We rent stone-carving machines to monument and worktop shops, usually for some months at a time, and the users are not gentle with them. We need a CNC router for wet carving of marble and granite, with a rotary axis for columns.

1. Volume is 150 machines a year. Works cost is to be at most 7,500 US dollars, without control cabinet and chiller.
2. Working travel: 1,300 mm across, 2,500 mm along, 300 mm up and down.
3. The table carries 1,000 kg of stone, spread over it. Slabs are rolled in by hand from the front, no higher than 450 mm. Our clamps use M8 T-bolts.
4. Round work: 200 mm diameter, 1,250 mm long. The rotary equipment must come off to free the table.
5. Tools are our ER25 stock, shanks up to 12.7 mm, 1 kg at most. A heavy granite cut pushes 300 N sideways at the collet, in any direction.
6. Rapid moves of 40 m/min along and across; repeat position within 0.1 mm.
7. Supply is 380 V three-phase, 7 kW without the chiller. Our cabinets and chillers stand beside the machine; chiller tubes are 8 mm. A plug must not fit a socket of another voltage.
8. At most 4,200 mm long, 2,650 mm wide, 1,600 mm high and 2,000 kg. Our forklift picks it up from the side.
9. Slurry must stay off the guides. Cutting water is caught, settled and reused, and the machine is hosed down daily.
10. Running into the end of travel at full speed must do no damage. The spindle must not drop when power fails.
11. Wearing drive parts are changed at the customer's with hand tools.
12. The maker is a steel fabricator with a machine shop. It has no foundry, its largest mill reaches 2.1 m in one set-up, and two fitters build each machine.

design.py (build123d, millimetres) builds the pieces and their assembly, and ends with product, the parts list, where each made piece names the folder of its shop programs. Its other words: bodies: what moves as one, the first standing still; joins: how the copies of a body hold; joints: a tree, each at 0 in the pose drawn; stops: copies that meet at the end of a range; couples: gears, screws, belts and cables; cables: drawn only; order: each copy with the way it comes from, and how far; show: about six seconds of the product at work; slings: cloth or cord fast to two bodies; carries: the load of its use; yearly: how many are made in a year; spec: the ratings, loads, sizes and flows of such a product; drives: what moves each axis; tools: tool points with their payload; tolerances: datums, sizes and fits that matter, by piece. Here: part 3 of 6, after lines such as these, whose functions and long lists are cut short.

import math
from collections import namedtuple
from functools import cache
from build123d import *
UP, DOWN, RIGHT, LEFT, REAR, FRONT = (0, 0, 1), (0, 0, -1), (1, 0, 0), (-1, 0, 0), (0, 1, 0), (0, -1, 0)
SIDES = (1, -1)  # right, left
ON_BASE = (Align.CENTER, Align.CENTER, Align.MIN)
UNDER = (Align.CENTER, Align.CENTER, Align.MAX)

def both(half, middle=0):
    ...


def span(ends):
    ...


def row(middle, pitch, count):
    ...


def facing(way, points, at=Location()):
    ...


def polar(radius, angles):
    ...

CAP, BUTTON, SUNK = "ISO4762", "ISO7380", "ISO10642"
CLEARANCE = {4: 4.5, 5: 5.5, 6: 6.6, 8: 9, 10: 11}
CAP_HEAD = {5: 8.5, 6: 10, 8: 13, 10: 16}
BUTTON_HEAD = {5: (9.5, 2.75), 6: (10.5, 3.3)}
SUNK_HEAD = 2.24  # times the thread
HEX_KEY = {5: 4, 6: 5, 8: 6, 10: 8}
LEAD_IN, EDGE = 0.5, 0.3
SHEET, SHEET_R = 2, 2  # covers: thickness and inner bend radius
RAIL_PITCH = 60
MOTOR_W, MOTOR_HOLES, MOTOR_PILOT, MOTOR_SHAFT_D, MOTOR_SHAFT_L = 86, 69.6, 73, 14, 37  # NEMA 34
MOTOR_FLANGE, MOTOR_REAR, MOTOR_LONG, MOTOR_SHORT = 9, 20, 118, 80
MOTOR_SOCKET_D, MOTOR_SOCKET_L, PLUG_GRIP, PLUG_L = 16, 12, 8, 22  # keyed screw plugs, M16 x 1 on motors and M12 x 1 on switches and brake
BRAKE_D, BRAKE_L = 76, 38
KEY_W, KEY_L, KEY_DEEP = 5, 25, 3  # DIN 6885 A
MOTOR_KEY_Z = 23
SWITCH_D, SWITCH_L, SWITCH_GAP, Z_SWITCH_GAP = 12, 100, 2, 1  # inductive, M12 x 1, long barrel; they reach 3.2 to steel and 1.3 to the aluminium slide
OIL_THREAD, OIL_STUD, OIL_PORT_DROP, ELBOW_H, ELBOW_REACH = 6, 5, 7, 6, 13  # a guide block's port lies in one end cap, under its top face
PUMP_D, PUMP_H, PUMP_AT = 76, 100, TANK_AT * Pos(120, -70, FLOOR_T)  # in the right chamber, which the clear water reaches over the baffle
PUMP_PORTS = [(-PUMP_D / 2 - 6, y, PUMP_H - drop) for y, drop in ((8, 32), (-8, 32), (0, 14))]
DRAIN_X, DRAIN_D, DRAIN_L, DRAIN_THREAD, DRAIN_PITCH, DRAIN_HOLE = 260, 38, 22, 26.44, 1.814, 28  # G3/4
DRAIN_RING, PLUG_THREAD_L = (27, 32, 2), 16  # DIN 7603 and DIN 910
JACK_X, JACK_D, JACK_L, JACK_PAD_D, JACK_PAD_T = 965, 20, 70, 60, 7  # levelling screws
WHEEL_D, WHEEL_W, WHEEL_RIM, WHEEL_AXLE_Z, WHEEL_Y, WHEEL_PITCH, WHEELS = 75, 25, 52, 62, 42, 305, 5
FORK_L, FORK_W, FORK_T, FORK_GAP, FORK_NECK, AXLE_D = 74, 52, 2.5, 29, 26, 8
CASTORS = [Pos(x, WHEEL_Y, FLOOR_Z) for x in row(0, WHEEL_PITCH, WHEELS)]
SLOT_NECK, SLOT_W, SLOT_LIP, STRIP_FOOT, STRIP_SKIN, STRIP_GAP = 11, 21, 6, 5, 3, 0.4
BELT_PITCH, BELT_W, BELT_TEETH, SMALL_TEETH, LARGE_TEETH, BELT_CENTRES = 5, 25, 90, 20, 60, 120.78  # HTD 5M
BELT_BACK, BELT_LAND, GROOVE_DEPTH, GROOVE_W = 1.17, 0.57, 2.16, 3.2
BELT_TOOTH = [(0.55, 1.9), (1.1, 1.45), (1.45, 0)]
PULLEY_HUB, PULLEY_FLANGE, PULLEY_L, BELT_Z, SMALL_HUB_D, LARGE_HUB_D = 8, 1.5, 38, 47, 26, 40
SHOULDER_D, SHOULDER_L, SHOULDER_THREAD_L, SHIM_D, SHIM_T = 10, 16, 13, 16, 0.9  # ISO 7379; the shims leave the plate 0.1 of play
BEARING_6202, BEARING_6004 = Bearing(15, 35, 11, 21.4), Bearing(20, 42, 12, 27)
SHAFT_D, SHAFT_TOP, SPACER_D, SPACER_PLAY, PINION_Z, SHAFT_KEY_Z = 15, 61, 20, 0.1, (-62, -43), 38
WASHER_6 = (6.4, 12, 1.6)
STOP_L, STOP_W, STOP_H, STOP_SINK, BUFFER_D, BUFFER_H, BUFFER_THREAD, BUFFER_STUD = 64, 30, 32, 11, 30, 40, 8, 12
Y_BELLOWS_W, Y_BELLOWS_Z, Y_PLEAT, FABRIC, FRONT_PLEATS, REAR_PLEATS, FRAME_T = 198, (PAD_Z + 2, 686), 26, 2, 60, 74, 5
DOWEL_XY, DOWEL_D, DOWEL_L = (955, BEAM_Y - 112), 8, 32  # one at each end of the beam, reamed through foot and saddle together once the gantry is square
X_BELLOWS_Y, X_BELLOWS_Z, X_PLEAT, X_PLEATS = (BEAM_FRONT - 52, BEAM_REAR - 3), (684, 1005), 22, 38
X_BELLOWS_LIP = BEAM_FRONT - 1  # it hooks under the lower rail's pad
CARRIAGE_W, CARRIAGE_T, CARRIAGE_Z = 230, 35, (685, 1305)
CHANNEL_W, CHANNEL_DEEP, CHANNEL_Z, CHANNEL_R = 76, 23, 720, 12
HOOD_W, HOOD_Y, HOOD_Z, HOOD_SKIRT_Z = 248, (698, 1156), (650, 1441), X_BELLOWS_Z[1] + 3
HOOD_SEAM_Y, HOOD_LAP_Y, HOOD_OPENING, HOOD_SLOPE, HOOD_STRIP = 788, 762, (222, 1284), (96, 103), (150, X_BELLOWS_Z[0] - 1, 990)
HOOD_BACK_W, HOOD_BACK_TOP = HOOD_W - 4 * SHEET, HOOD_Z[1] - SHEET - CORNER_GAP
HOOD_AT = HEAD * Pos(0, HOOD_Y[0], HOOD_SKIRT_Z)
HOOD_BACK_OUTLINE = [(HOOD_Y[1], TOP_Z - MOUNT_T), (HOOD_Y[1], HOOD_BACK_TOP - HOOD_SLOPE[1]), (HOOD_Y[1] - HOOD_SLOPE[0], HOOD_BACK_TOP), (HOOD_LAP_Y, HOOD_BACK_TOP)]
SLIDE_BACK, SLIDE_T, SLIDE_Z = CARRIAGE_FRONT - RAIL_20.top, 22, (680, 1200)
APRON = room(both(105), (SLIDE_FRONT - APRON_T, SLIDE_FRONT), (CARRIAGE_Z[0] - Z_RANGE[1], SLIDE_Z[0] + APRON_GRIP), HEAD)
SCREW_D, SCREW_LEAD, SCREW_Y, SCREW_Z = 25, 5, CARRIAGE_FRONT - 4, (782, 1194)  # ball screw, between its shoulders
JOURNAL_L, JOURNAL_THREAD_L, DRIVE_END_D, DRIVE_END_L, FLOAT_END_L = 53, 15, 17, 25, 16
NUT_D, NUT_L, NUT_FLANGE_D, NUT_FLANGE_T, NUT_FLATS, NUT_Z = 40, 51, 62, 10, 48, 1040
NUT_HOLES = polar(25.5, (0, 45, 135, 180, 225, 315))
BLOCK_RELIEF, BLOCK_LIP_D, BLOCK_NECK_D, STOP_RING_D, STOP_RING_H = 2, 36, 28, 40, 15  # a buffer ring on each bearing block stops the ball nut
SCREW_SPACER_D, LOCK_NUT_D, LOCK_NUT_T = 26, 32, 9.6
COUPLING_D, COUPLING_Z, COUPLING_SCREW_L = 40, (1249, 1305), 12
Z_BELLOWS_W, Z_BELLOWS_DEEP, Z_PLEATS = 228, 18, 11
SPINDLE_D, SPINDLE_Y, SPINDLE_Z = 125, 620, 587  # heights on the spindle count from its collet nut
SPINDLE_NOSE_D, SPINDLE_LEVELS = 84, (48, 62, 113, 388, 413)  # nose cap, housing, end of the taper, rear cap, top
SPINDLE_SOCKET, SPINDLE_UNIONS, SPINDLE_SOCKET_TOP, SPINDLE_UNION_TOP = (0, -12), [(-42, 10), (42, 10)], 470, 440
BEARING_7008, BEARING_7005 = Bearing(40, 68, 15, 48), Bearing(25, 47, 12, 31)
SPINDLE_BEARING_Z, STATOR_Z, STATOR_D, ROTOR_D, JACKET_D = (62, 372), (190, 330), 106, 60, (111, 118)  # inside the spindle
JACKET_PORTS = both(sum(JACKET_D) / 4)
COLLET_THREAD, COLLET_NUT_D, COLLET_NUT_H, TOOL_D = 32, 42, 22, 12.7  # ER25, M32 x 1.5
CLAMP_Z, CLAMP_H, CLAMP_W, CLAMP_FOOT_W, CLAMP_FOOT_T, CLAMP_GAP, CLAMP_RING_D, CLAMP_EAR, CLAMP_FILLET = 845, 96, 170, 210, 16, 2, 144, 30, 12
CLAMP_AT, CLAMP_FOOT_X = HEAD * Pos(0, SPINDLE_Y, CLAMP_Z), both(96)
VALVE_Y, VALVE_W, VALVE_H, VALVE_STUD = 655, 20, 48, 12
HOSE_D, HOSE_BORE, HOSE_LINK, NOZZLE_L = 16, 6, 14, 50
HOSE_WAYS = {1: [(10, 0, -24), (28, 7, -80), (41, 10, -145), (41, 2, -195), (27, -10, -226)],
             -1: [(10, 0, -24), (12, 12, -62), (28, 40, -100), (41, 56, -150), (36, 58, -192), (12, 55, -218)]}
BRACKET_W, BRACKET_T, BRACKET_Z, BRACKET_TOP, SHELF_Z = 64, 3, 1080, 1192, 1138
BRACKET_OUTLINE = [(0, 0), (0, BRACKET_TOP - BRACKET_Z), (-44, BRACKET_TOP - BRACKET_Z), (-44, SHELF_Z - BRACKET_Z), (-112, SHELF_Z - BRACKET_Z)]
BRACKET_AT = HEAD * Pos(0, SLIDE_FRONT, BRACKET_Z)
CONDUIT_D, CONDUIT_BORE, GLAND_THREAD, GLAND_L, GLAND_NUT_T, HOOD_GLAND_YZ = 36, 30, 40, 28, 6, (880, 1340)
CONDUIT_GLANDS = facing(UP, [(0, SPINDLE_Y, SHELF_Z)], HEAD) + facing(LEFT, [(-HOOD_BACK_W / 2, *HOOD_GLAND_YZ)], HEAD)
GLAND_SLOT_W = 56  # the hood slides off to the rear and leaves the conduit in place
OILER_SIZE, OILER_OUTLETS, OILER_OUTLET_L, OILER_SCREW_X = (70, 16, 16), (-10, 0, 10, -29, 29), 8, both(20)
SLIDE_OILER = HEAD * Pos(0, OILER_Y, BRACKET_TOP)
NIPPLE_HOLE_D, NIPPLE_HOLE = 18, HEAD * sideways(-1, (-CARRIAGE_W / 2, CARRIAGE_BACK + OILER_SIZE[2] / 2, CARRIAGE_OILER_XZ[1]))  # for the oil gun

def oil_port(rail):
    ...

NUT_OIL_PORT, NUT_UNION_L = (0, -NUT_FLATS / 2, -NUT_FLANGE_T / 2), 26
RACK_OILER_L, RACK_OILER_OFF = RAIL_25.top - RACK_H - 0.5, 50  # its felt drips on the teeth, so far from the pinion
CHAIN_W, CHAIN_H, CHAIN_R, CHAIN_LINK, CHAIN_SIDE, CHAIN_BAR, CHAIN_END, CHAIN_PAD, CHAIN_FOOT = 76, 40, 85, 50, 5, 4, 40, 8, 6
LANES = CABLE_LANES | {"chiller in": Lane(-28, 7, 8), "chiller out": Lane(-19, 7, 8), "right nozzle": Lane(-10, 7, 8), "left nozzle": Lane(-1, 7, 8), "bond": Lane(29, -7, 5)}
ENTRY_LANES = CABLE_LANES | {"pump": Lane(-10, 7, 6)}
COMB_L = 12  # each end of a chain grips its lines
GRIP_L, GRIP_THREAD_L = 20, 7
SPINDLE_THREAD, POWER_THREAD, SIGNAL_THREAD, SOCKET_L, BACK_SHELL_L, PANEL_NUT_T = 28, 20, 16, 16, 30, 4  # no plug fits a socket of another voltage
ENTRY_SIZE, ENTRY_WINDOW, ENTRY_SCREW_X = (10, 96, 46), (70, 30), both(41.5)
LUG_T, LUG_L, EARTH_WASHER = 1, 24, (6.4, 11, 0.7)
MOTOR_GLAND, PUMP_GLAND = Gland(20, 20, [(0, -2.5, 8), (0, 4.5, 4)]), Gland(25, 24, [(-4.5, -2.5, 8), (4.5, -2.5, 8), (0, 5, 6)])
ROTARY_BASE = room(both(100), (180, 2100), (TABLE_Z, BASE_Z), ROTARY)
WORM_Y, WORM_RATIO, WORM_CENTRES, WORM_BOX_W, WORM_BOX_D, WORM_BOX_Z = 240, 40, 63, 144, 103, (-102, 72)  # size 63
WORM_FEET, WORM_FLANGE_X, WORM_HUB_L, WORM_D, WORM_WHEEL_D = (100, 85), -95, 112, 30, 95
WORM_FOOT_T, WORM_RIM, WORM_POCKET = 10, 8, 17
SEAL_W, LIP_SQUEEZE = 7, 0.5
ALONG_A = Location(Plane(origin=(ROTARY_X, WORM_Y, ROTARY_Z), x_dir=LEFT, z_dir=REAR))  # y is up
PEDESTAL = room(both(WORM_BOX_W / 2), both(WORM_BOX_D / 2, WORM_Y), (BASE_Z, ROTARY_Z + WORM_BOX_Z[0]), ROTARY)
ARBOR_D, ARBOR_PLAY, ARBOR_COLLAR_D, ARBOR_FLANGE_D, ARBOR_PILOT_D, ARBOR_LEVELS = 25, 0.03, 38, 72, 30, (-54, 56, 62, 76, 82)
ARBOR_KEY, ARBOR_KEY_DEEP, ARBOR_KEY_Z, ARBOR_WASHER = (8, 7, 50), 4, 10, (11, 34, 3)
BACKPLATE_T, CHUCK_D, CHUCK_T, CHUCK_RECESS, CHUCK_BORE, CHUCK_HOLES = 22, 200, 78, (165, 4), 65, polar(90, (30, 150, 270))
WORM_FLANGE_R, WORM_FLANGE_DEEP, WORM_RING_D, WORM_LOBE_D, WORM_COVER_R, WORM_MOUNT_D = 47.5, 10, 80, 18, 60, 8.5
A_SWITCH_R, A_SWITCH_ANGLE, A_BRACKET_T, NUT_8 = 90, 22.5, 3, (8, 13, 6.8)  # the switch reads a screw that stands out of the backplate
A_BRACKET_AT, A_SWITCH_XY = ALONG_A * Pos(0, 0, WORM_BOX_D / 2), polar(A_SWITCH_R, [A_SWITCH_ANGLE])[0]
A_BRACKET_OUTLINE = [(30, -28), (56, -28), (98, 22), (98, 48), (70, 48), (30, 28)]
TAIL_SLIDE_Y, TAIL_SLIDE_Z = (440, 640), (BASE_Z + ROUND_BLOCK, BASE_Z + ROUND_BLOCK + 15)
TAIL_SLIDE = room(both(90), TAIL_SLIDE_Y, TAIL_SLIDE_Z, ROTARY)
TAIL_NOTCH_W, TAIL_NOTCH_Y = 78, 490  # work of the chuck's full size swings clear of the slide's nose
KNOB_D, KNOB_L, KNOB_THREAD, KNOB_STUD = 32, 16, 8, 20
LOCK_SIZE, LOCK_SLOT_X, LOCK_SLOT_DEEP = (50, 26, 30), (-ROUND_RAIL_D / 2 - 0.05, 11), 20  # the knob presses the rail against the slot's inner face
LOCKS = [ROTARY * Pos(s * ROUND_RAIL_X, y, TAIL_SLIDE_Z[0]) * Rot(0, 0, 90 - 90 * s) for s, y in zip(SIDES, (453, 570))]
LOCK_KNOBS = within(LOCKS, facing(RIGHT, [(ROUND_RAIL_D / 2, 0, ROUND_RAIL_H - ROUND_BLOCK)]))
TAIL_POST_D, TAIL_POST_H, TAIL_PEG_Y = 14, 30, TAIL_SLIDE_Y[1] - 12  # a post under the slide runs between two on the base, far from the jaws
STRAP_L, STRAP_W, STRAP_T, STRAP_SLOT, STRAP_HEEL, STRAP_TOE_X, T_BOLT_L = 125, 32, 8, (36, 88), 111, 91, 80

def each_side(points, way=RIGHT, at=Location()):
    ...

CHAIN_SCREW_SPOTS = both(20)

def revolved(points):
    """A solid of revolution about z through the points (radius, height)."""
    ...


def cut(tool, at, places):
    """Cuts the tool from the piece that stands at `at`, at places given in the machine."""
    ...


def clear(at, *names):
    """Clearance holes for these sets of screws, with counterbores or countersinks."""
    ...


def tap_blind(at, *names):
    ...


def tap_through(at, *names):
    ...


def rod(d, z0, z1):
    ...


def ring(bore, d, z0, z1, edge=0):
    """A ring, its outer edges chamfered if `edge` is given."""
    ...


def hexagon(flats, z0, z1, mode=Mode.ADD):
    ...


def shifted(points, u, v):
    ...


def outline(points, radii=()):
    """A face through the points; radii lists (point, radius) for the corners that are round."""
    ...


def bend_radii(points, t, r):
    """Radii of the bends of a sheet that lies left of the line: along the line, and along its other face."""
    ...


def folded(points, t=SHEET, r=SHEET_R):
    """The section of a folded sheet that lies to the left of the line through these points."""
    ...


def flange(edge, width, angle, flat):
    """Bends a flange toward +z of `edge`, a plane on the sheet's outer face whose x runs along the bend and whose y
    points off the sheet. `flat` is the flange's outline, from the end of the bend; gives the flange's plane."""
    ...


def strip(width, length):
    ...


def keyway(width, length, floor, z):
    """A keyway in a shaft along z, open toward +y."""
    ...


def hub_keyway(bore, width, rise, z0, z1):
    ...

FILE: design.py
def clamp_cap_section():
    with BuildSketch() as section:
        Circle(CLAMP_RING_D / 2)
        Rectangle(CLAMP_W, 2 * CLAMP_EAR)
        fillet(section.vertices().filter_by_position(Axis.X, 1 - CLAMP_W / 2, CLAMP_W / 2 - 1), CLAMP_FILLET)
        Circle(SPINDLE_D / 2, mode=Mode.SUBTRACT)
        with Locations((0, -CLAMP_GAP)):
            Rectangle(CLAMP_W, CLAMP_W, align=(Align.CENTER, Align.MIN), mode=Mode.SUBTRACT)
    return section.sketch


def make_clamp_cap():
    with BuildPart() as cap:
        extrude(clamp_cap_section(), amount=CLAMP_H / 2, both=True)
        clear(CLAMP_AT, "Clamp screw")
    return cap.part


def make_conduit_bracket():
    with BuildPart() as bracket:
        extrude(Plane.YZ * folded(BRACKET_OUTLINE, BRACKET_T, BRACKET_T), amount=BRACKET_W / 2, both=True)
        cut(rod(GLAND_THREAD + 0.5, -BRACKET_T, 0), BRACKET_AT, CONDUIT_GLANDS[:1])
        clear(BRACKET_AT, "Conduit bracket screw", "Oil distributor screw")
    return bracket.part


def make_hood_front():
    """A channel that is open in front of the slide; a strip on each side hides the end of the X bellows."""
    half, bend = HOOD_W / 2, SHEET + SHEET_R
    seam, lip = HOOD_SEAM_Y - HOOD_Y[0], X_BELLOWS_Y[0] - 1 - HOOD_Y[0]
    low, top, strip_low, strip_top, opening = (z - HOOD_SKIRT_Z for z in (HOOD_Z[0], HOOD_Z[1] - bend, *HOOD_STRIP[1:], HOOD_OPENING[1]))
    with BuildPart() as hood:
        extrude(folded([(-half, seam), (-half, 0), (half, 0), (half, seam)]), amount=top)
        extrude(folded([(-half, lip - bend), (-half, 0), (half, 0), (half, lip - bend)]), amount=low)
        flange(Plane(origin=(0, 0, top), x_dir=LEFT, z_dir=REAR), HOOD_W - 2 * bend, 90, strip(HOOD_W - 2 * bend, seam - bend))
        for s in SIDES:
            edge = Plane(origin=(s * (half - SHEET), lip - bend, (strip_low + strip_top) / 2), x_dir=(0, 0, -s), z_dir=(s, 0, 0))
            flange(edge, strip_top - strip_low, 90, strip(strip_top - strip_low, HOOD_STRIP[0] - half - SHEET_R))
        with Locations((0, 0, opening)):
            Box(HOOD_OPENING[0], 2 * bend, opening - low, align=UNDER, mode=Mode.SUBTRACT)
        clear(HOOD_AT, "Hood screw")
        cut(rod(NIPPLE_HOLE_D, 0, HOOD_W), HOOD_AT, [NIPPLE_HOLE])
    return hood.part


def make_hood_back():
    with BuildPart() as hood:
        extrude(Plane.YZ * folded(shifted(HOOD_BACK_OUTLINE, HOOD_Y[0], HOOD_SKIRT_Z)), amount=HOOD_BACK_W / 2, both=True)
        clear(HOOD_AT, "Hood back screw")
    return hood.part


def hood_side(s):
    at = PLACES["Right hood side" if s > 0 else "Left hood side"][0]
    line = shifted([(HOOD_Y[1], HOOD_SKIRT_Z), *HOOD_BACK_OUTLINE[1:]], HOOD_Y[0], HOOD_SKIRT_Z)
    with BuildPart() as side:
        with BuildSketch(Plane.YZ):
            add(outline([*line, (line[-1][0], 0)], bend_radii(line, SHEET, SHEET_R)[0]))
            if s < 0:
                (y, z), = shifted([HOOD_GLAND_YZ], HOOD_Y[0], HOOD_SKIRT_Z)
                SlotCenterPoint((0, z), (y, z), GLAND_SLOT_W, mode=Mode.SUBTRACT)
        extrude(amount=SHEET / 2, both=True)
        clear(at, "Hood screw")
        cut(rod(NIPPLE_HOLE_D, 0, HOOD_W), at, [NIPPLE_HOLE])
    return side.part


def make_right_hood_side():
    return hood_side(1)


def make_left_hood_side():
    return hood_side(-1)


# ---------------------------------------------------------------- rotary set


def make_rotary_base():
    with BuildPart() as base:
        Box(*ROTARY_BASE.size)
        clear(ROTARY_BASE.at, "Worm box screw")
        tap_through(ROTARY_BASE.at, "Round rail screw", "Tail post screw")
    return base.part


def make_pedestal():
    with BuildPart() as pedestal:
        Box(*PEDESTAL.size)
        clear(PEDESTAL.at, "Worm box screw")
    return pedestal.part


def make_arbor():
    end, collar, flange_z, face, tip = ARBOR_LEVELS
    r, pilot = (ARBOR_D - ARBOR_PLAY) / 2, (ARBOR_PILOT_D - ARBOR_PLAY) / 2
    with BuildPart() as arbor:
        add(revolved([(0, end), (r - 1, end), (r, end + 1), (r, collar), (ARBOR_COLLAR_D / 2, collar), (ARBOR_COLLAR_D / 2, flange_z), (ARBOR_FLANGE_D / 2, flange_z),
                      (ARBOR_FLANGE_D / 2, face), (pilot, face), (pilot, tip - LEAD_IN), (pilot - LEAD_IN, tip), (0, tip)]))
        keyway(ARBOR_KEY[0], ARBOR_KEY[2], ARBOR_D / 2 - ARBOR_KEY_DEEP, ARBOR_KEY_Z)
        tap_blind(ALONG_A, "Arbor screw")
        clear(ALONG_A, "Backplate screw")
    return arbor.part


def make_backplate():
    spigot, top = (CHUCK_RECESS[0] - 2 * ARBOR_PLAY) / 2, BACKPLATE_T + CHUCK_RECESS[1] - 1
    with BuildPart() as plate:
        add(revolved([(ARBOR_PILOT_D / 2, 0), (CHUCK_D / 2 - 1, 0), (CHUCK_D / 2, 1), (CHUCK_D / 2, BACKPLATE_T), (spigot, BACKPLATE_T),
                      (spigot, top - LEAD_IN), (spigot - LEAD_IN, top), (ARBOR_PILOT_D / 2, top)]))
        clear(PLACES["Backplate"][0], "Chuck screw")
        tap_through(PLACES["Backplate"][0], "Backplate screw", "A home dog screw")
    return plate.part


def make_a_switch_bracket():
    with BuildPart() as bracket:
        with BuildSketch():
            add(outline(A_BRACKET_OUTLINE, [(point, 6) for point in A_BRACKET_OUTLINE[1:5]]))
            Circle(WORM_RING_D / 2 + 0.3, mode=Mode.SUBTRACT)
            with Locations(A_SWITCH_XY):
                Circle(SWITCH_D / 2 + 0.25, mode=Mode.SUBTRACT)
        extrude(amount=A_BRACKET_T)
        clear(A_BRACKET_AT, "A switch bracket screw")
    return bracket.part


def make_tail_slide():
    with BuildPart() as slide:
        Box(*TAIL_SLIDE.size)
        with BuildSketch():
            with Locations((0, -TAIL_SLIDE.size[1] / 2)):
                RectangleRounded(TAIL_NOTCH_W, 2 * (TAIL_NOTCH_Y - TAIL_SLIDE_Y[0]), CHANNEL_R)
        extrude(amount=TAIL_SLIDE.size[2], both=True, mode=Mode.SUBTRACT)
        clear(TAIL_SLIDE.at, "Tail slide screw", "Lock block screw")
        tap_through(TAIL_SLIDE.at, "Tailstock screw", "Tail post screw")
    return slide.part


def make_lock_block():
    with BuildPart() as block:
        Box(*LOCK_SIZE, align=UNDER)
        with Locations((sum(LOCK_SLOT_X) / 2, 0, -LOCK_SIZE[2])):
            Box(span(LOCK_SLOT_X), LOCK_SIZE[1], LOCK_SLOT_DEEP, align=ON_BASE, mode=Mode.SUBTRACT)
        tap_blind(LOCKS[0], "Lock block screw")
        cut(rod(KNOB_THREAD, 0, KNOB_STUD), LOCKS[0], LOCK_KNOBS[:1])
    return block.part


def make_tail_post():
    return ring(CLEARANCE[8], TAIL_POST_D, 0, TAIL_POST_H, EDGE)


def make_strap():
    with BuildPart() as strap:
        with BuildSketch():
            with Locations((STRAP_L / 2, 0)):
                RectangleRounded(STRAP_L, STRAP_W, 4)
            with Locations((sum(STRAP_SLOT) / 2, 0)):
                SlotCenterToCenter(STRAP_SLOT[1] - STRAP_SLOT[0], CLEARANCE[8], mode=Mode.SUBTRACT)
            with Locations((STRAP_HEEL, 0)):
                Circle(8 / 2, mode=Mode.SUBTRACT)
        extrude(amount=STRAP_T)
    return strap.part


# ---------------------------------------------------------------- bought parts


@cache
def make_screw(standard, d, length):
    r, tip = d / 2, [(0, -length), (d / 2 - 0.6, -length), (d / 2, 0.6 - length)]
    if standard == CAP:
        head, top, key = [(r, 0), (CAP_HEAD[d] / 2, 0), (CAP_HEAD[d] / 2, 0.9 * d), (0.45 * CAP_HEAD[d], d), (0, d)], d, HEX_KEY[d]
    elif standard == BUTTON:
        wide, top = BUTTON_HEAD[d]
        head, key = [(r, 0), (wide / 2, 0), (wide / 2, 0.15 * top), (0.43 * wide, 0.55 * top), (0.27 * wide, top), (0, top)], HEX_KEY[d] - 1
    else:
        head, top, key = [(r, r - SUNK_HEAD * r), (SUNK_HEAD * r, 0), (0, 0)], 0, HEX_KEY[d] - 1
    with BuildPart() as screw:
        add(revolved(tip + head))
        hexagon(key, top - 0.45 * d, top, Mode.SUBTRACT)
    return screw.part


def make_set_screw(d, length):
    with BuildPart() as screw:
        add(revolved([(0, -length), (d / 2 - 0.6, -length), (d / 2, 0.6 - length), (d / 2, 0), (0, 0)]))
        hexagon(d / 2, -length / 2, 0, Mode.SUBTRACT)
    return screw.part


def make_shoulder_screw():
    tip = -SHOULDER_L - SHOULDER_THREAD_L
    with BuildPart() as screw:
        add(revolved([(0, tip), (3.4, tip), (4, tip + 0.6), (4, -SHOULDER_L), (SHOULDER_D / 2, -SHOULDER_L), (SHOULDER_D / 2, 0), (8, 0), (8, 6.4), (7.4, 7), (0, 7)]))
        hexagon(5, 2.8, 7, Mode.SUBTRACT)
    return screw.part


def make_insert_nut(d, flats, height, overall):
    with BuildPart() as nut:
        hexagon(flats, 0, height)
        add(ring(0, 0.93 * flats, height - 1, overall, 0.6))
        Hole(d / 2)
    return nut.part


def make_nut(d, flats, height):
    with BuildPart() as nut:
        hexagon(flats, 0, height)
        Hole(d / 2)
    return nut.part


def make_wing_nut():
    with BuildPart() as nut:
        add(revolved([(0, 0), (8, 0), (6.5, 10.4), (0, 10.4)]))
        for s in SIDES:
            extrude(Plane.YZ * outline([(s * 5, 3.7), (s * 8, 3.7), (s * 20, 16), (s * 19, 20), (s * 13.6, 20.8), (s * 5, 10.4)]), amount=1.6, both=True)
        Hole(4)
    return nut.part


def make_t_bolt():
    with BuildPart() as bolt:
        Box(SLOT_W - 2, SLOT_W - 2, 7, align=UNDER)
        add(revolved([(0, 0), (4, 0), (4, T_BOLT_L - 0.6), (3.4, T_BOLT_L), (0, T_BOLT_L)]))
    return bolt.part


def make_washer(bore, d, thick):
    return ring(bore, d, 0, thick)


def make_dowel():
    return revolved([(0, 0), (DOWEL_D / 2 - 0.8, 0), (DOWEL_D / 2, 0.8), (DOWEL_D / 2, DOWEL_L - 0.8), (DOWEL_D / 2 - 0.8, DOWEL_L), (0, DOWEL_L)])


def make_key(width, height, length):
    """Lies along z, on y = 0."""
    with BuildPart() as key:
        with BuildSketch(Plane.XZ):
            SlotOverall(length, width, rotation=90)
        extrude(amount=-height)
    return key.part


def make_bore_circlip(bore, clip):
    groove, thick, _ = clip
    with BuildPart() as circlip:
        with BuildSketch():
            Circle(groove / 2)
            with Locations((0, -0.5)):
                Circle(bore / 2 - 2, mode=Mode.SUBTRACT)
            with Locations((0, -bore / 2)):
                Rectangle(6, 10, mode=Mode.SUBTRACT)
        extrude(amount=thick)
    return circlip.part


def make_shaft_circlip():
    with BuildPart() as circlip:
        with BuildSketch():
            with Locations((0, 0.5)):
                Circle(11.6)
            Circle(9.5, mode=Mode.SUBTRACT)
            with Locations((0, -10)):
                Rectangle(3.5, 6, mode=Mode.SUBTRACT)
        extrude(amount=1.2)
    return circlip.part


def make_inner_ring(bearing):
    return ring(bearing.bore, bearing.inner_d, 0, bearing.width)


def make_outer_ring(bearing):
    """With its balls and seals."""
    a, b, c, w = bearing.inner_d / 2 + 0.05, bearing.outside / 2 - 2.5, bearing.outside / 2, bearing.width
    return revolved([(a, 0.3), (b, 0.3), (b, 0), (c, 0), (c, w), (b, w), (b, w - 0.3), (a, w - 0.3)])


def make_levelling_screw():
    with BuildPart() as screw:
        add(revolved([(0, 0), (JACK_PAD_D / 2, 0), (JACK_PAD_D / 2, JACK_PAD_T - 3), (JACK_D / 2, JACK_PAD_T), (JACK_D / 2, JACK_L - 10), (0, JACK_L - 10)]))
        hexagon(13, JACK_L - 10, JACK_L)
    return screw.part


def make_drain_plug():
    with BuildPart() as plug:
        add(rod(DRAIN_THREAD, -PLUG_THREAD_L, 0))
        add(rod(DRAIN_RING[1], 0, 4))
        hexagon(24, 4, 14)
    return plug.part


def make_castor_fork():
    """A pressed fork whose legs flare out to its base."""
    legs = [(-FORK_GAP / 2 - FORK_T, WHEEL_AXLE_Z + FORK_NECK / 2), (-FORK_GAP / 2 - FORK_T, WHEEL_AXLE_Z - FORK_NECK / 2), (-FORK_W / 2, 14), (-FORK_W / 2, 0)]
    side = [(-FORK_L / 2, 0), (FORK_L / 2, 0), (FORK_L / 2, 16), (FORK_NECK / 2 + 3, 34), (FORK_NECK / 2, WHEEL_AXLE_Z + FORK_NECK / 2)]
    side += [(-y, z) for y, z in side[:1:-1]]
    with BuildPart() as fork:
        extrude(Plane.XZ * folded(legs + [(-x, z) for x, z in legs[::-1]], FORK_T, 1.5), amount=FORK_L / 2, both=True)
        extrude(Plane.YZ * outline(side, [(point, 10) for point in side[2:]]), amount=FORK_W, both=True, mode=Mode.INTERSECT)
        with Locations(*facing(RIGHT, [(0, 0, WHEEL_AXLE_Z)])):
            add(rod(AXLE_D, *both(FORK_GAP / 2 + FORK_T)))
        with Locations(*each_side([(FORK_GAP / 2 + FORK_T, 0, WHEEL_AXLE_Z)])):
            add(make_nut(2, 13, 5))
        clear(CASTORS[0], "Castor screw")
    return fork.part


def make_castor_tyre():
    with BuildPart() as tyre:
        Cylinder(WHEEL_D / 2, WHEEL_W)
        fillet(tyre.edges().filter_by(GeomType.CIRCLE), 5)
        Hole(WHEEL_RIM / 2)
    return tyre.part


def make_castor_hub():
    half = [(AXLE_D / 2 + 0.1, FORK_GAP / 2 - 0.2), (9, FORK_GAP / 2 - 0.2), (11, 6), (WHEEL_RIM / 2 - 4, 6), (WHEEL_RIM / 2 - 3, WHEEL_W / 2), (WHEEL_RIM / 2, WHEEL_W / 2)]
    return revolved(half + [(r, -z) for r, z in half[::-1]])


def rail_section(rail, play=0):
    w, n, h = rail.width / 2 + play, rail.waist / 2 + play, rail.height
    side = [(w, -play), (w, 0.45 * h), (n, 0.58 * h), (n, 0.68 * h), (w, 0.8 * h), (w, 0.95 * h + play), (w - 0.05 * h, h + play)]
    return Plane.YZ * outline(side + [(-y, z) for y, z in side[::-1]])


def make_rail(rail, length):
    with BuildPart() as bar:
        extrude(rail_section(rail), amount=length / 2, both=True)
        with Locations(*[(x, 0, rail.height) for x in row(0, RAIL_PITCH, length // RAIL_PITCH)]):
            CounterBoreHole(rail.hole / 2, rail.head / 2, rail.sink, rail.height)
    return bar.part


def block_holes(rail):
    return [(x, y, rail.top) for x in both(rail.along / 2) for y in both(rail.across / 2)]


def make_guide_block(rail):
    with BuildPart() as block:
        with Locations((0, 0, rail.gap)):
            Box(rail.body_l, rail.block_w, rail.top - rail.gap, align=ON_BASE)
            Box(rail.block_l, rail.block_w - 1.5, rail.top - rail.gap - 1.5, align=ON_BASE)  # end caps and seals
        extrude(rail_section(rail, 0.15), amount=rail.block_l, both=True, mode=Mode.SUBTRACT)
        with Locations(*block_holes(rail)):
            Hole(rail.thread / 2, rail.deep)
        with Locations(*facing(RIGHT, [oil_port(rail)])):
            Hole(OIL_THREAD / 2, OIL_STUD + 1)
    return block.part


def make_buffer():
    r, stud = BUFFER_D / 2, BUFFER_THREAD / 2
    return revolved([(0, -BUFFER_STUD), (stud - 0.6, -BUFFER_STUD), (stud, 0.6 - BUFFER_STUD), (stud, 0), (r, 0), (r, BUFFER_H - 3), (r - 3, BUFFER_H), (0, BUFFER_H)])


def make_stop_ring():
    return ring(BLOCK_NECK_D, STOP_RING_D, 0, STOP_RING_H, 1)


def make_proximity_switch():
    return revolved([(0, 0), (SWITCH_D / 2 - 0.8, 0), (SWITCH_D / 2, 0.8), (SWITCH_D / 2, SWITCH_L), (0, SWITCH_L)])


def make_plug(thread):
    """Its nut goes over the socket, which ends at z = 0."""
    r = thread / 2
    return revolved([(0, 0), (r, 0), (r, -PLUG_GRIP), (r + 1.5, -PLUG_GRIP), (r + 1.5, 6), (r + 0.5, 7), (r + 0.5, PLUG_L - 7), (r - 2.5, PLUG_L), (0, PLUG_L)])


def motor_body(top, length):
    """A length of a stepper's body, with room for the screw heads in its corners."""
    with BuildPart() as body:
        with Locations((0, 0, top)):
            Box(MOTOR_W, MOTOR_W, length, align=UNDER)
            with GridLocations(MOTOR_W, MOTOR_W, 2, 2):
                Box(2 * (MOTOR_W - MOTOR_HOLES) - 4, 2 * (MOTOR_W - MOTOR_HOLES) - 4, length, align=UNDER, mode=Mode.SUBTRACT)
    return body.part


def make_motor_flange():
    with BuildPart() as cap:
        Box(MOTOR_W, MOTOR_W, MOTOR_FLANGE, align=UNDER)
        chamfer(cap.edges().filter_by(Axis.Z), 6)
        Cylinder(MOTOR_PILOT / 2, 2, align=ON_BASE)
        Hole(MOTOR_SHAFT_D / 2 + 0.1)
        with GridLocations(MOTOR_HOLES, MOTOR_HOLES, 2, 2):
            Hole(6.5 / 2)
    return cap.part


def motor_socket(length):
    return facing(FRONT, [(0, -MOTOR_W / 2 - MOTOR_SOCKET_L, MOTOR_REAR / 2 - length)])[0]


def make_motor_stator(length):
    """Stator and rear cap, with the socket at -y."""
    with BuildPart() as stator:
        add(motor_body(-MOTOR_FLANGE, length - MOTOR_FLANGE))
        add(rod(51, MOTOR_REAR - length, -MOTOR_FLANGE), mode=Mode.SUBTRACT)
        with Locations(motor_socket(length)):
            add(rod(MOTOR_SOCKET_D, -MOTOR_SOCKET_L, 0))
    return stator.part


def make_motor_rotor(length):
    with BuildPart() as rotor:
        add(revolved([(0, MOTOR_REAR + 1 - length), (25, MOTOR_REAR + 1 - length), (25, -MOTOR_FLANGE - 1), (MOTOR_SHAFT_D / 2, -MOTOR_FLANGE - 1),
                      (MOTOR_SHAFT_D / 2, MOTOR_SHAFT_L - 0.8), (MOTOR_SHAFT_D / 2 - 0.8, MOTOR_SHAFT_L), (0, MOTOR_SHAFT_L)]))
        keyway(KEY_W, KEY_L, MOTOR_SHAFT_D / 2 - KEY_DEEP, MOTOR_KEY_Z)
    return rotor.part


BRAKE_SOCKET, = facing(FRONT, [(0, -BRAKE_D / 2 - MOTOR_SOCKET_L, -MOTOR_SHORT - BRAKE_L / 2)])


def make_motor_brake():
    with BuildPart() as brake:
        add(ring(0, BRAKE_D, -MOTOR_SHORT - BRAKE_L, -MOTOR_SHORT, 1.5))
        with Locations(BRAKE_SOCKET):
            add(rod(SWITCH_D, -MOTOR_SOCKET_L - 1, 0))
    return brake.part


BELT_RADII = [teeth * BELT_PITCH / (2 * math.pi) for teeth in (LARGE_TEETH, SMALL_TEETH)]
BELT_LEAN = math.asin((BELT_RADII[0] - BELT_RADII[1]) / BELT_CENTRES)
BELT_RUN = BELT_CENTRES * math.cos(BELT_LEAN)


def on_belt(s, h):
    """The point s along the belt, clockwise from where it leaves the large pulley, and h outside its pitch line."""
    (large, small), sin, cos = BELT_RADII, math.sin(BELT_LEAN), math.cos(BELT_LEAN)
    wrap = small * (math.pi - 2 * BELT_LEAN)
    if s < BELT_RUN:
        return (large + h) * sin + s * cos, (large + h) * cos - s * sin
    if s < BELT_RUN + wrap:
        turn = math.pi / 2 - BELT_LEAN - (s - BELT_RUN) / small
        return BELT_CENTRES + (small + h) * math.cos(turn), (small + h) * math.sin(turn)
    s -= BELT_RUN + wrap
    if s < BELT_RUN:
        return BELT_CENTRES + (small + h) * sin - s * cos, -(small + h) * cos - s * sin
    turn = BELT_LEAN - math.pi / 2 - (s - BELT_RUN) / large
    return (large + h) * math.cos(turn), (large + h) * math.sin(turn)


def make_belt():
    tooth = [(-u, depth) for u, depth in BELT_TOOTH[::-1]] + BELT_TOOTH
    inside = [on_belt((k + 0.5) * BELT_PITCH + u, -BELT_LAND - depth) for k in range(BELT_TEETH) for u, depth in tooth]
    (ax, ay), (bx, by) = on_belt(0, BELT_BACK), on_belt(BELT_RUN, BELT_BACK)
    with BuildPart() as belt:
        with BuildSketch():
            with BuildLine():
                Line((ax, ay), (bx, by))
                ThreePointArc((bx, by), (BELT_CENTRES + BELT_RADII[1] + BELT_BACK, 0), (bx, -by))
                Line((bx, -by), (ax, -ay))
                ThreePointArc((ax, -ay), (-BELT_RADII[0] - BELT_BACK, 0), (ax, ay))
            make_face()
            add(outline(inside), mode=Mode.SUBTRACT)
        extrude(amount=BELT_W / 2, both=True)
    return belt.part


def pulley(teeth, bore, hub, first_groove):
    """Hub down, keyway toward +y; first_groove is the angle of one groove."""
    r = teeth * BELT_PITCH / (2 * math.pi) - BELT_LAND
    groove = [(r, -GROOVE_W / 2), (r - 0.7 * GROOVE_DEPTH, -0.44 * GROOVE_W), (r - GROOVE_DEPTH, -0.22 * GROOVE_W), (r - GROOVE_DEPTH, 0.22 * GROOVE_W), (r - 0.7 * GROOVE_DEPTH, 0.44 * GROOVE_W), (r, GROOVE_W / 2)]
    rim = [polar(radius, [first_groove + k * 360 / teeth + math.degrees(along / radius)])[0] for k in range(teeth) for radius, along in groove]
    extrude(Plane.XY.offset(PULLEY_HUB) * outline(rim), amount=PULLEY_L - PULLEY_HUB)
    for z in (PULLEY_HUB, PULLEY_L - PULLEY_FLANGE):
        add(rod(2 * r + 5, z, z + PULLEY_FLANGE))
    add(rod(hub, 0, PULLEY_HUB))
    Hole(bore / 2)
    hub_keyway(bore, KEY_W, 2.3, 0, PULLEY_L)


def make_large_pulley():
    x, y = on_belt((BELT_TEETH - 0.5) * BELT_PITCH, 0)
    with BuildPart() as wheel:
        pulley(LARGE_TEETH, SHAFT_D, LARGE_HUB_D, math.degrees(math.atan2(y, x)))
    return wheel.part


def make_small_pulley():
    x, y = on_belt((math.ceil(BELT_RUN / BELT_PITCH) + 0.5) * BELT_PITCH, 0)
    with BuildPart() as wheel:
        pulley(SMALL_TEETH, MOTOR_SHAFT_D, SMALL_HUB_D, -math.degrees(math.atan2(y, x - BELT_CENTRES)))
        cut(rod(5, 0, SMALL_HUB_D), Location(), facing(RIGHT, [(0, 0, PULLEY_HUB / 2)]))
    return wheel.part


def make_ball_screw():
    (low, high), r, j, d = SCREW_Z, SCREW_D / 2, BEARING_6004.bore / 2, DRIVE_END_D / 2
    length, groove = high - low, -BEARING_6004.width
    end = length + JOURNAL_L + DRIVE_END_L
    with BuildPart() as screw:
        add(revolved([(0, -FLOAT_END_L), (j - LEAD_IN, -FLOAT_END_L), (j, LEAD_IN - FLOAT_END_L), (j, groove - 1.3), (9.5, groove - 1.3), (9.5, groove), (j, groove), (j, 0), (r, 0), (r, length),
                      (j, length), (j, length + JOURNAL_L), (d, length + JOURNAL_L), (d, end - LEAD_IN), (d - LEAD_IN, end), (0, end)]))
        with Locations((d - 1, 0, end)):  # flat for the coupling's set screw
            Box(2, DRIVE_END_D, DRIVE_END_L - 2, align=(Align.MIN, Align.CENTER, Align.MAX), mode=Mode.SUBTRACT)
    return screw.part


def make_ball_nut():
    with BuildPart() as nut:
        Cylinder(NUT_FLANGE_D / 2, NUT_FLANGE_T, align=UNDER)
        Box(NUT_FLANGE_D, NUT_FLATS, NUT_FLANGE_T, align=UNDER, mode=Mode.INTERSECT)
        with Locations(*NUT_HOLES):
            Hole(CLEARANCE[6] / 2)
        add(revolved([(0, 0), (NUT_D / 2, 0), (NUT_D / 2, NUT_L - NUT_FLANGE_T - 0.8), (NUT_D / 2 - 0.8, NUT_L - NUT_FLANGE_T), (0, NUT_L - NUT_FLANGE_T)]))
        Hole(SCREW_D / 2 + 0.2)
        with Locations(*facing(FRONT, [NUT_OIL_PORT])):
            Hole(OIL_THREAD / 2, OIL_STUD + 1)
    return nut.part


def make_lock_nut():
    with BuildPart() as nut:
        add(ring(BEARING_6004.bore, LOCK_NUT_D, 0, LOCK_NUT_T, 1.5))
        with PolarLocations(LOCK_NUT_D / 2, 4):
            Box(4, 4, 2 * LOCK_NUT_T, mode=Mode.SUBTRACT)
    return nut.part


COUPLING_L = COUPLING_Z[1] - COUPLING_Z[0]
COUPLING_SET_SCREWS = [(DRIVE_END_D / 2 - 1, 10), (MOTOR_SHAFT_D / 2, COUPLING_L - 10)]  # where their tips bear, and their heights


def make_coupling():
    with BuildPart() as coupling:
        add(ring(MOTOR_SHAFT_D, COUPLING_D, 0, COUPLING_L, 1))
        add(rod(DRIVE_END_D, 0, COUPLING_L / 2), mode=Mode.SUBTRACT)
        add(ring(COUPLING_D - 2, COUPLING_D, *both(6, COUPLING_L / 2)), mode=Mode.SUBTRACT)  # the spider
        with Locations(Rot(0, 0, 180)):
            hub_keyway(MOTOR_SHAFT_D, KEY_W, 2.3, COUPLING_L / 2, COUPLING_L)
        cut(rod(6, 0, COUPLING_D), Location(), facing(RIGHT, [(0, 0, z) for _, z in COUPLING_SET_SCREWS]))
    return coupling.part


def make_spindle_housing():
    """With its bearing seats and its water jacket"""
    _, low, taper, high, _ = SPINDLE_LEVELS
    front, rear, stator, seats = BEARING_7008.outside / 2, BEARING_7005.outside / 2, STATOR_D / 2, SPINDLE_BEARING_Z[0] + 2 * BEARING_7008.width
    with BuildPart() as housing:
        add(revolved([(front, low), (SPINDLE_NOSE_D / 2 + 5, low), (SPINDLE_D / 2, taper), (SPINDLE_D / 2, high - 1), (SPINDLE_D / 2 - 1, high), (rear, high), (rear, high - 22),
                      (stator, high - 22), (stator, STATOR_Z[0] - 35), (front - 4, STATOR_Z[0] - 35), (front - 4, seats), (front, seats)]))
        add(ring(*JACKET_D, *STATOR_Z), mode=Mode.SUBTRACT)  # water jacket, and its two passages
        with Locations(*[(x, 0) for x in JACKET_PORTS]):
            add(rod(5, STATOR_Z[1] - 2, high), mode=Mode.SUBTRACT)
        with Locations((0, 0, low + 16)), PolarLocations(SPINDLE_NOSE_D / 2 + 10, 4, 45):  # holes for a pin spanner
            Cylinder(4, 12, rotation=(0, 90, 0), mode=Mode.SUBTRACT)
    return housing.part


def make_spindle_nose_cap():
    low, high = SPINDLE_LEVELS[:2]
    with BuildPart() as cap:
        add(revolved([(BEARING_7008.bore / 2 + 0.3, low), (SPINDLE_NOSE_D / 2 - 2, low), (SPINDLE_NOSE_D / 2 + 5, high), (BEARING_7008.bore / 2 + 8, high), (BEARING_7008.bore / 2 + 8, high - 2), (BEARING_7008.bore / 2 + 0.3, high - 2)]))
        with Locations((0, 0, low)), PolarLocations(33, 6):
            Cylinder(3.5, 3, mode=Mode.SUBTRACT)
    return cap.part


def make_spindle_rear_cap():
    low, high = SPINDLE_LEVELS[3:]
    with BuildPart() as cap:
        add(ring(0, SPINDLE_D, low, high, 1.5))
        with Locations(SPINDLE_SOCKET):
            add(revolved([(0, high), (19, high), (19, high + 14), (15, high + 14), (15, high + 36), (9, SPINDLE_SOCKET_TOP), (0, SPINDLE_SOCKET_TOP)]))
        with Locations(*SPINDLE_UNIONS):
            add(revolved([(0, high), (8, high), (8, high + 16), (6, high + 16), (6, SPINDLE_UNION_TOP), (0, SPINDLE_UNION_TOP)]))
            add(rod(6, low, SPINDLE_UNION_TOP), mode=Mode.SUBTRACT)
        with Locations((0, 0, high)), PolarLocations(SPINDLE_D / 2 - 9, 4, 45):  # its sunk screws
            Cylinder(4.5, 4, mode=Mode.SUBTRACT)
            Cylinder(2, 10, mode=Mode.SUBTRACT)
        with BuildSketch(Plane.XY.offset(low)):  # channels from the unions to the jacket's passages
            for union, x in zip(SPINDLE_UNIONS, JACKET_PORTS):
                SlotArc(Edge.make_line(union, (x, 0)), 6.5)
        extrude(amount=6, dir=UP, mode=Mode.SUBTRACT)
    return cap.part


def make_spindle_stator():
    (low, high), a, b = STATOR_Z, ROTOR_D / 2 + 0.4, STATOR_D / 2
    return revolved([(a, low), (a + 3, low), (a + 3, low - 25), (b - 4, low - 25), (b - 4, low), (b, low), (b, high), (b - 4, high), (b - 4, high + 25), (a + 3, high + 25), (a + 3, high), (a, high)])


def make_spindle_shaft():
    (low, high), front, rear, nose = STATOR_Z, BEARING_7008.bore / 2 - 0.03, BEARING_7005.bore / 2 - 0.03, COLLET_THREAD / 2
    return revolved([(12.5, 8), (nose, 8), (nose, 40), (front, 40), (front, low), (ROTOR_D / 2, low), (ROTOR_D / 2, high), (front, high), (front, SPINDLE_BEARING_Z[1] - 0.2),
                     (rear, SPINDLE_BEARING_Z[1] - 0.2), (rear, SPINDLE_LEVELS[3] - 2), (0, SPINDLE_LEVELS[3] - 2), (0, 44), (8.8, 44), (8.8, 34)])


def make_bearing(bearing):
    return ring(bearing.bore, bearing.outside, 0, bearing.width, 0.5)


def make_bearing_pair(bearing):
    with BuildPart() as matched:
        with Locations((0, 0, 0), (0, 0, bearing.width)):
            add(make_bearing(bearing))
    return matched.part


def make_collet():
    with BuildPart() as collet:
        add(revolved([(TOOL_D / 2, 0), (10, 0), (12.5, 4), (12.5, 8), (8.8, 34), (TOOL_D / 2, 34)]))
        with PolarLocations(0, 3):
            Box(26, 0.6, 28, align=ON_BASE, mode=Mode.SUBTRACT)
    return collet.part

def make_collet_nut():
    with BuildPart() as nut:
        add(revolved([(10, 0), (COLLET_NUT_D / 2 - 3, 0), (COLLET_NUT_D / 2, 3), (COLLET_NUT_D / 2, COLLET_NUT_H), (COLLET_THREAD / 2, COLLET_NUT_H), (COLLET_THREAD / 2, 6), (12.6, 6), (12.5, 4)]))
        with PolarLocations(COLLET_NUT_D / 2, 6):
            Box(5, 6, 12, align=ON_BASE, mode=Mode.SUBTRACT)
    return nut.part


def make_nozzle_valve():
    """Its stud points to -x; the water comes in at the top."""
    with BuildPart() as valve:
        with Locations((VALVE_W / 2, 0)):
            Box(VALVE_W, VALVE_W, VALVE_H / 2)
            add(rod(14, *both(VALVE_H / 2)))
        with Locations(*facing(RIGHT, [(0, 0, 0)])):
            add(rod(8, -VALVE_STUD, 0))
            add(rod(8, VALVE_W, VALVE_W + 3))
        with Locations((VALVE_W + 3, 0)):
            Box(3, 8, 30, align=(Align.MIN, Align.CENTER, Align.CENTER))  # handle
        with Locations((VALVE_W / 2, 0)):
            Hole(HOSE_BORE / 2)
    return valve.part


def hose_path(s):
    return Edge.make_spline([Vector(*point) for point in HOSE_WAYS[s]], tangents=[Vector(*DOWN), Vector(*HOSE_WAYS[s][-1]) - Vector(*HOSE_WAYS[s][-2]) + Vector(-14, 0, 8)])


def make_jointed_hose(s):
    """Ball-and-socket links, one after the other along the way that they are set to."""
    path = hose_path(s)
    links = round(path.length / HOSE_LINK)
    stations = [(k + part, d) for k in range(links) for part, d in ((0, 0.65 * HOSE_D), (0.35, HOSE_D), (0.7, HOSE_D))] + [(links, 0.65 * HOSE_D)]
    planes = [Plane(origin=path @ (u / links), x_dir=Vector(*REAR).cross(path % (u / links)), z_dir=path % (u / links)) for u, _ in stations]
    with BuildPart() as hose:
        add(Solid.make_loft([Wire.make_circle(d / 2, plane) for plane, (_, d) in zip(planes, stations)], ruled=True))
        add(Solid.make_loft([Wire.make_circle(HOSE_BORE / 2, plane) for plane in planes[::3]], ruled=True), mode=Mode.SUBTRACT)
    return hose.part


def make_nozzle():
    return revolved([(HOSE_BORE / 2, 0), (6, 0), (HOSE_D / 2, 4), (HOSE_D / 2, 12), (5.5, 18), (3.5, NOZZLE_L), (2, NOZZLE_L)])


def make_oil_distributor(ways, nipple_at_end=False):
    length, wide, high = OILER_SIZE
    with BuildPart() as block:
        Box(*OILER_SIZE, align=ON_BASE)
        with Locations(*facing(FRONT, [(x, -wide / 2, high / 2) for x in OILER_OUTLETS[:ways]])):
            add(rod(7, 0, OILER_OUTLET_L))
        with Locations(*(facing(RIGHT, [(length / 2, 0, high / 2)]) if nipple_at_end else [(0, 0, high)])):
            add(revolved([(0, 0), (4, 0), (4, 4), (2.4, 6), (3.3, 9), (2, 12), (0, 12)]))  # nipple for the oil gun
        clear(SLIDE_OILER, "Oil distributor screw")
    return block.part


def make_oil_elbow():
    """A banjo; its outlet points along x."""
    with BuildPart() as elbow:
        add(rod(OIL_THREAD, -OIL_STUD, 0))
        add(rod(9.5, 0, 2 * ELBOW_H - 2))
        hexagon(8, 2 * ELBOW_H - 2, 2 * ELBOW_H + 1)
        with Locations(*facing(RIGHT, [(0, 0, ELBOW_H)])):
            add(rod(7, 0, ELBOW_REACH))
    return elbow.part


def make_oil_union():
    with BuildPart() as union:
        add(rod(OIL_THREAD, -OIL_STUD, 0))
        add(rod(8, 0, NUT_UNION_L - 2))
        hexagon(7, NUT_UNION_L - 2, NUT_UNION_L + 3)
    return union.part


def make_rack_oiler():
    with BuildPart() as oiler:
        add(make_oil_elbow())
        add(rod(6, 2 * ELBOW_H, RACK_OILER_L))  # felt
    return oiler.part


def make_pump():
    """It draws through a strainer in its foot; two outlets and the cable leave toward -x."""
    with BuildPart() as pump:
        add(revolved([(0, 0), (PUMP_D / 2, 0), (PUMP_D / 2, 30), (PUMP_D / 2 - 6, 36), (PUMP_D / 2 - 6, PUMP_H - 4), (PUMP_D / 2 - 10, PUMP_H), (0, PUMP_H)]))
        with Locations((0, 0, 20)), PolarLocations(PUMP_D / 2, 16):
            Box(8, 3, 14, mode=Mode.SUBTRACT)
        for (x, y, z), (*_, d) in zip(PUMP_PORTS, PUMP_GLAND.holes):
            with Locations(*facing(RIGHT, [(x, y, z)])):
                add(rod(d + 5, 0, PUMP_D / 3))
    return pump.part


def make_multi_gland(gland):
    with BuildPart() as body:
        add(make_gland(gland.thread, 0, gland.length))
        for x, y, d in gland.holes:
            with Locations((x, y)):
                Hole(d / 2)
    return body.part


def make_gland(thread, bore, length):
    with BuildPart() as gland:
        add(rod(thread, -11, 0))
        hexagon(thread + 5, 0, length / 4)
        add(ring(0, thread + 4, length / 4, length, 1.5))
        if bore:
            Hole(bore / 2)
    return gland.part


def make_socket(thread, pins):
    """With its sealed back shell."""
    with BuildPart() as socket:
        add(revolved([(0, -SOCKET_L), (thread / 2, -SOCKET_L), (thread / 2, 0), (thread / 2 + 2.5, 0), (thread / 2 + 2.5, 2.5), (thread / 2, 2.5), (thread / 2, 12), (thread / 2 - 2, 12), (thread / 2 - 2, 2), (0, 2)]))
        with Locations((0, 0, 2)), PolarLocations(thread / 6, pins):
            Cylinder(thread / 20, 8, align=ON_BASE)
        with Locations((thread / 2 - 2, 0, 2)):
            Box(2, 2, 10, align=ON_BASE)  # key
        add(rod(thread - 2, -SOCKET_L - BACK_SHELL_L, -SOCKET_L))
    return socket.part


def make_earth_lug(barrel):
    with BuildPart() as lug:
        with BuildSketch():
            Circle(6)
            Rectangle(LUG_L, 7, align=(Align.MIN, Align.CENTER))
            Circle(WASHER_6[0] / 2, mode=Mode.SUBTRACT)
        extrude(amount=LUG_T)
        with Locations(*facing(RIGHT, [(LUG_L, 0, barrel / 2 + 0.2)])):
            add(ring(barrel - 2.6, barrel, -12, 0))
    return lug.part


def make_water_union():
    with BuildPart() as union:
        add(rod(SIGNAL_THREAD, -SOCKET_L, 14))
        hexagon(19, 0, 5)
        Hole(4)
    return union.part


def pleated(section, length, pleats, deep):
    """Pleats along z; section(depth) gives the fabric's outline where it lies so far inside the crests."""
    folds = []
    for k in range(2 * pleats + 1):
        depth = k % 2 * deep
        folds.append(Wire.make_polygon([(x, y, k * length / (2 * pleats)) for x, y in section(depth) + section(depth + FABRIC)[::-1]]))
    with BuildPart() as bellows:
        add(Solid.make_loft(folds, ruled=True))
    return bellows.part


def make_y_bellows(length, pleats):
    half, high = Y_BELLOWS_W / 2, Y_BELLOWS_Z[1] - Y_BELLOWS_Z[0]
    return pleated(lambda d: [(d - half, 0), (d - half, high - d), (half - d, high - d), (half - d, 0)], length, pleats, Y_PLEAT)


def make_x_bellows(length):
    deep, high = X_BELLOWS_Y[1] - X_BELLOWS_Y[0], X_BELLOWS_Z[1] - X_BELLOWS_Z[0]
    return pleated(lambda d: [(X_BELLOWS_LIP - X_BELLOWS_Y[0], d), (d, d), (d, high - d), (deep, high - d)], length, X_PLEATS, X_PLEAT)


def make_z_bellows():
    length = CARRIAGE_Z[1] - SLIDE_Z[1]
    folds = [(k % 2 * (Z_BELLOWS_DEEP - FABRIC), k * length / (2 * Z_PLEATS)) for k in range(2 * Z_PLEATS + 1)]
    with BuildPart() as bellows:
        extrude(Plane.YZ * outline(folds + [(y + FABRIC, z) for y, z in folds[::-1]]), amount=Z_BELLOWS_W / 2, both=True)
    return bellows.part


def make_slide_apron():
    with BuildPart() as apron:
        Box(*APRON.size)
        clear(APRON.at, "Apron screw")
    return apron.part


def lane_holes(lanes, above=1):
    """Along x; `above` is -1 where the chain has turned over."""
    with BuildSketch() as holes:
        for lane in lanes.values():
            with Locations((-lane.across, above * lane.above)):
                Circle(lane.d / 2)
    return Plane.YZ * holes.sketch


def comb(above):
    """The strain relief in a chain's end."""
    with BuildPart() as insert:
        Box(COMB_L, CHAIN_W - 2 * CHAIN_SIDE, CHAIN_H - 2 * CHAIN_BAR)
        extrude(lane_holes(LANES, above), amount=COMB_L, both=True, mode=Mode.SUBTRACT)
    return insert.part


def make_drag_chain(fixed, bend, moving):
    """Two runs toward -x from the bend; its origin is where the lower run goes into the bend."""
    lower, upper = bend - fixed, bend - moving - CHAIN_END
    joints = [Location((-u, 0)) for u in range(0, int(lower - CHAIN_END), CHAIN_LINK)] + [Location((-u, 2 * CHAIN_R)) for u in range(0, int(upper - 10), CHAIN_LINK)]
    joints += [Location((0, CHAIN_R), turn) * Location((0, -CHAIN_R)) for turn in range(36, 180, 36)]

    def band(high):
        with BuildSketch() as face:
            with Locations((0, CHAIN_R)):
                Circle(CHAIN_R + high / 2)
                Circle(CHAIN_R - high / 2, mode=Mode.SUBTRACT)
                Rectangle(2 * CHAIN_R, 4 * CHAIN_R, align=(Align.MAX, Align.CENTER), mode=Mode.SUBTRACT)
            for length, y in ((lower, 0), (upper, 2 * CHAIN_R)):
                with Locations((0, y)):
                    Rectangle(length, high, align=(Align.MAX, Align.CENTER))
        return face.sketch

    with BuildPart() as chain:
        extrude(Plane.XZ * band(CHAIN_H), amount=CHAIN_W / 2, both=True)
        extrude(Plane.XZ * band(CHAIN_H - 2 * CHAIN_BAR), amount=CHAIN_W / 2 - CHAIN_SIDE, both=True, mode=Mode.SUBTRACT)
        with BuildSketch(Plane.XZ):  # the gaps between the links
            with Locations(*joints), Locations(*[(0, y) for y in both(CHAIN_H / 2)]):
                Rectangle(5, CHAIN_H / 2)
        extrude(amount=CHAIN_W / 2, both=True, mode=Mode.SUBTRACT)
        with Locations((CHAIN_END / 2 - lower, 0, -CHAIN_H / 2)):
            Box(CHAIN_END, CHAIN_W, CHAIN_FOOT, align=ON_BASE)
        with Locations(*chain_holes(CHAIN_END / 2 - lower, -CHAIN_H / 2)):
            Cylinder(5 / 2, CHAIN_FOOT, align=ON_BASE, mode=Mode.SUBTRACT)
        with Locations((COMB_L / 2 - lower, 0, 0)):
            add(comb(1))
    return chain.part


def make_chain_end_link():
    with BuildPart() as link:
        Box(CHAIN_END, CHAIN_W, CHAIN_H)
        Box(CHAIN_END, CHAIN_W - 2 * CHAIN_SIDE, CHAIN_H - 2 * CHAIN_BAR, mode=Mode.SUBTRACT)
        with Locations((0, 0, CHAIN_H / 2)):
            Box(CHAIN_END, CHAIN_W, CHAIN_PAD, align=ON_BASE)
        with Locations(*chain_holes(0, CHAIN_H / 2 + CHAIN_PAD)):
            Hole(5 / 2, CHAIN_PAD)
        with Locations(((COMB_L - CHAIN_END) / 2, 0, 0)):
            add(comb(-1))
    return link.part


def make_cable_grip():
    with BuildPart() as grip:
        Box(GRIP_L, CHAIN_W, CHAIN_H)
        extrude(lane_holes(LANES), amount=GRIP_L, both=True, mode=Mode.SUBTRACT)
        with Locations(*chain_holes(0, -CHAIN_H / 2)):
            Cylinder(5 / 2, GRIP_THREAD_L, align=ON_BASE, mode=Mode.SUBTRACT)
    return grip.part


ENTRY_SCREW_SPOTS = [(ENTRY_SIZE[0] / 2, y, 0) for y in ENTRY_SCREW_X]


def make_cable_entry():
    with BuildPart() as plate:
        Box(*ENTRY_SIZE)
        extrude(lane_holes(ENTRY_LANES), amount=ENTRY_SIZE[0], both=True, mode=Mode.SUBTRACT)
        with Locations(*facing(RIGHT, ENTRY_SCREW_SPOTS)):
            Hole(5 / 2, ENTRY_SIZE[0] - 1)
    return plate.part


def chain_holes(x, z):
    return [(x, y, z) for y in CHAIN_SCREW_SPOTS]


ALONG_WORM = Location(Plane(origin=(0, -WORM_CENTRES, 0), x_dir=FRONT, z_dir=RIGHT))  # in the worm box, toward the motor


def make_worm_box():
    """Die-cast housing."""
    (low, high), wide, deep = WORM_BOX_Z, WORM_BOX_W / 2, WORM_BOX_D / 2
    with BuildPart() as box:
        with Locations((0, (low + high) / 2)):
            Box(WORM_BOX_W, high - low, WORM_BOX_D)
        fillet(box.edges().filter_by(Axis.Z), 6)
        for s in SIDES:
            with BuildSketch(Plane.XY.offset(s * deep)):  # pockets between frame, lobes and flange
                with Locations((0, (low + WORM_FOOT_T + high - WORM_RIM) / 2)):
                    RectangleRounded(WORM_BOX_W - 2 * WORM_RIM, high - low - WORM_FOOT_T - WORM_RIM, 6)
                Circle(WORM_FLANGE_R + 4, mode=Mode.SUBTRACT)
                with PolarLocations(WORM_FLANGE_R, 8, 22.5):
                    Circle(WORM_LOBE_D / 2, mode=Mode.SUBTRACT)
                with PolarLocations(WORM_FLANGE_R - 2.5, 8):
                    SlotOverall(14, 6, rotation=90)
            extrude(amount=WORM_POCKET, both=True, mode=Mode.SUBTRACT)
            with Locations((0, 0, s * (deep - WORM_POCKET))):  # the bearing cover, with its screws
                Cylinder(WORM_COVER_R - 2, 10)
                with PolarLocations(WORM_COVER_R, 6):
                    Cylinder(6, 16)
                    with Locations((0, 0, s * 8)):
                        Cylinder(2.5, 6, mode=Mode.SUBTRACT)
            with Locations((0, 0, s * deep)):
                add(ring(68, WORM_RING_D, *both(2.5)))
                with PolarLocations(WORM_FLANGE_R, 8, 22.5):
                    Cylinder(4, 2 * WORM_FLANGE_DEEP, mode=Mode.SUBTRACT)
            with Locations((s * wide, 15)):
                Box(10, 84, WORM_BOX_D - 24, mode=Mode.SUBTRACT)
            with Locations(*[(s * wide, y, z) for y in (*row(48, 9, 4), *row(-78, 9, 4)) for z in both(deep - 6.5)]):
                Box(6, 5, 7, mode=Mode.SUBTRACT)  # ribs on the mounting pads
        with Locations(*facing(LEFT, [(5 - wide, -12, 0)])):  # oil plug
            Cylinder(9, 5, align=ON_BASE)
            with Locations((0, 0, 5)):
                Cylinder(3, 6, mode=Mode.SUBTRACT)
        with Locations(*[(0, high, z) for z in row(0, 11, 6)]):
            Box(WORM_BOX_W - 30, 10, 6.5, mode=Mode.SUBTRACT)
        with Locations(ALONG_WORM):
            add(revolved([(0, wide), (34, wide), (46, -WORM_FLANGE_X - 14), (0, -WORM_FLANGE_X - 14)]))
            with Locations((0, 0, -WORM_FLANGE_X)):
                Box(MOTOR_W + 4, MOTOR_W + 4, 14, align=UNDER)
                Cylinder(MOTOR_PILOT / 2 + 0.05, 6, mode=Mode.SUBTRACT)
                with GridLocations(MOTOR_HOLES, MOTOR_HOLES, 2, 2):
                    Hole(6 / 2, 14)
            add(rod(WORM_D + 6, -wide, -WORM_FLANGE_X), mode=Mode.SUBTRACT)
            add(rod(47, -wide, 22 - wide), mode=Mode.SUBTRACT)
            add(rod(47, wide - 22, -WORM_FLANGE_X), mode=Mode.SUBTRACT)
        add(rod(WORM_WHEEL_D + 10, *both(20)), mode=Mode.SUBTRACT)
        Hole(68 / 2)
        for way, y in ((FRONT, low), (REAR, high)):
            cut(rod(WORM_MOUNT_D, -WORM_FOOT_T, 0), Location(), facing(way, [(x, y, z) for x in both(WORM_FEET[0] / 2) for z in both(WORM_FEET[1] / 2)]))
    return box.part


def make_lip_seal(bore, d):
    """Without a bore it is an end plug."""
    lip = max(0, bore / 2 - LIP_SQUEEZE)
    return revolved([(bore / 2, 0), (d / 2, 0), (d / 2, SEAL_W), (d / 2 - 2, SEAL_W), (d / 2 - 2, 2), (bore / 2 + 2, 2), (bore / 2 + 2, 5), (lip, 4), (lip, 2)])
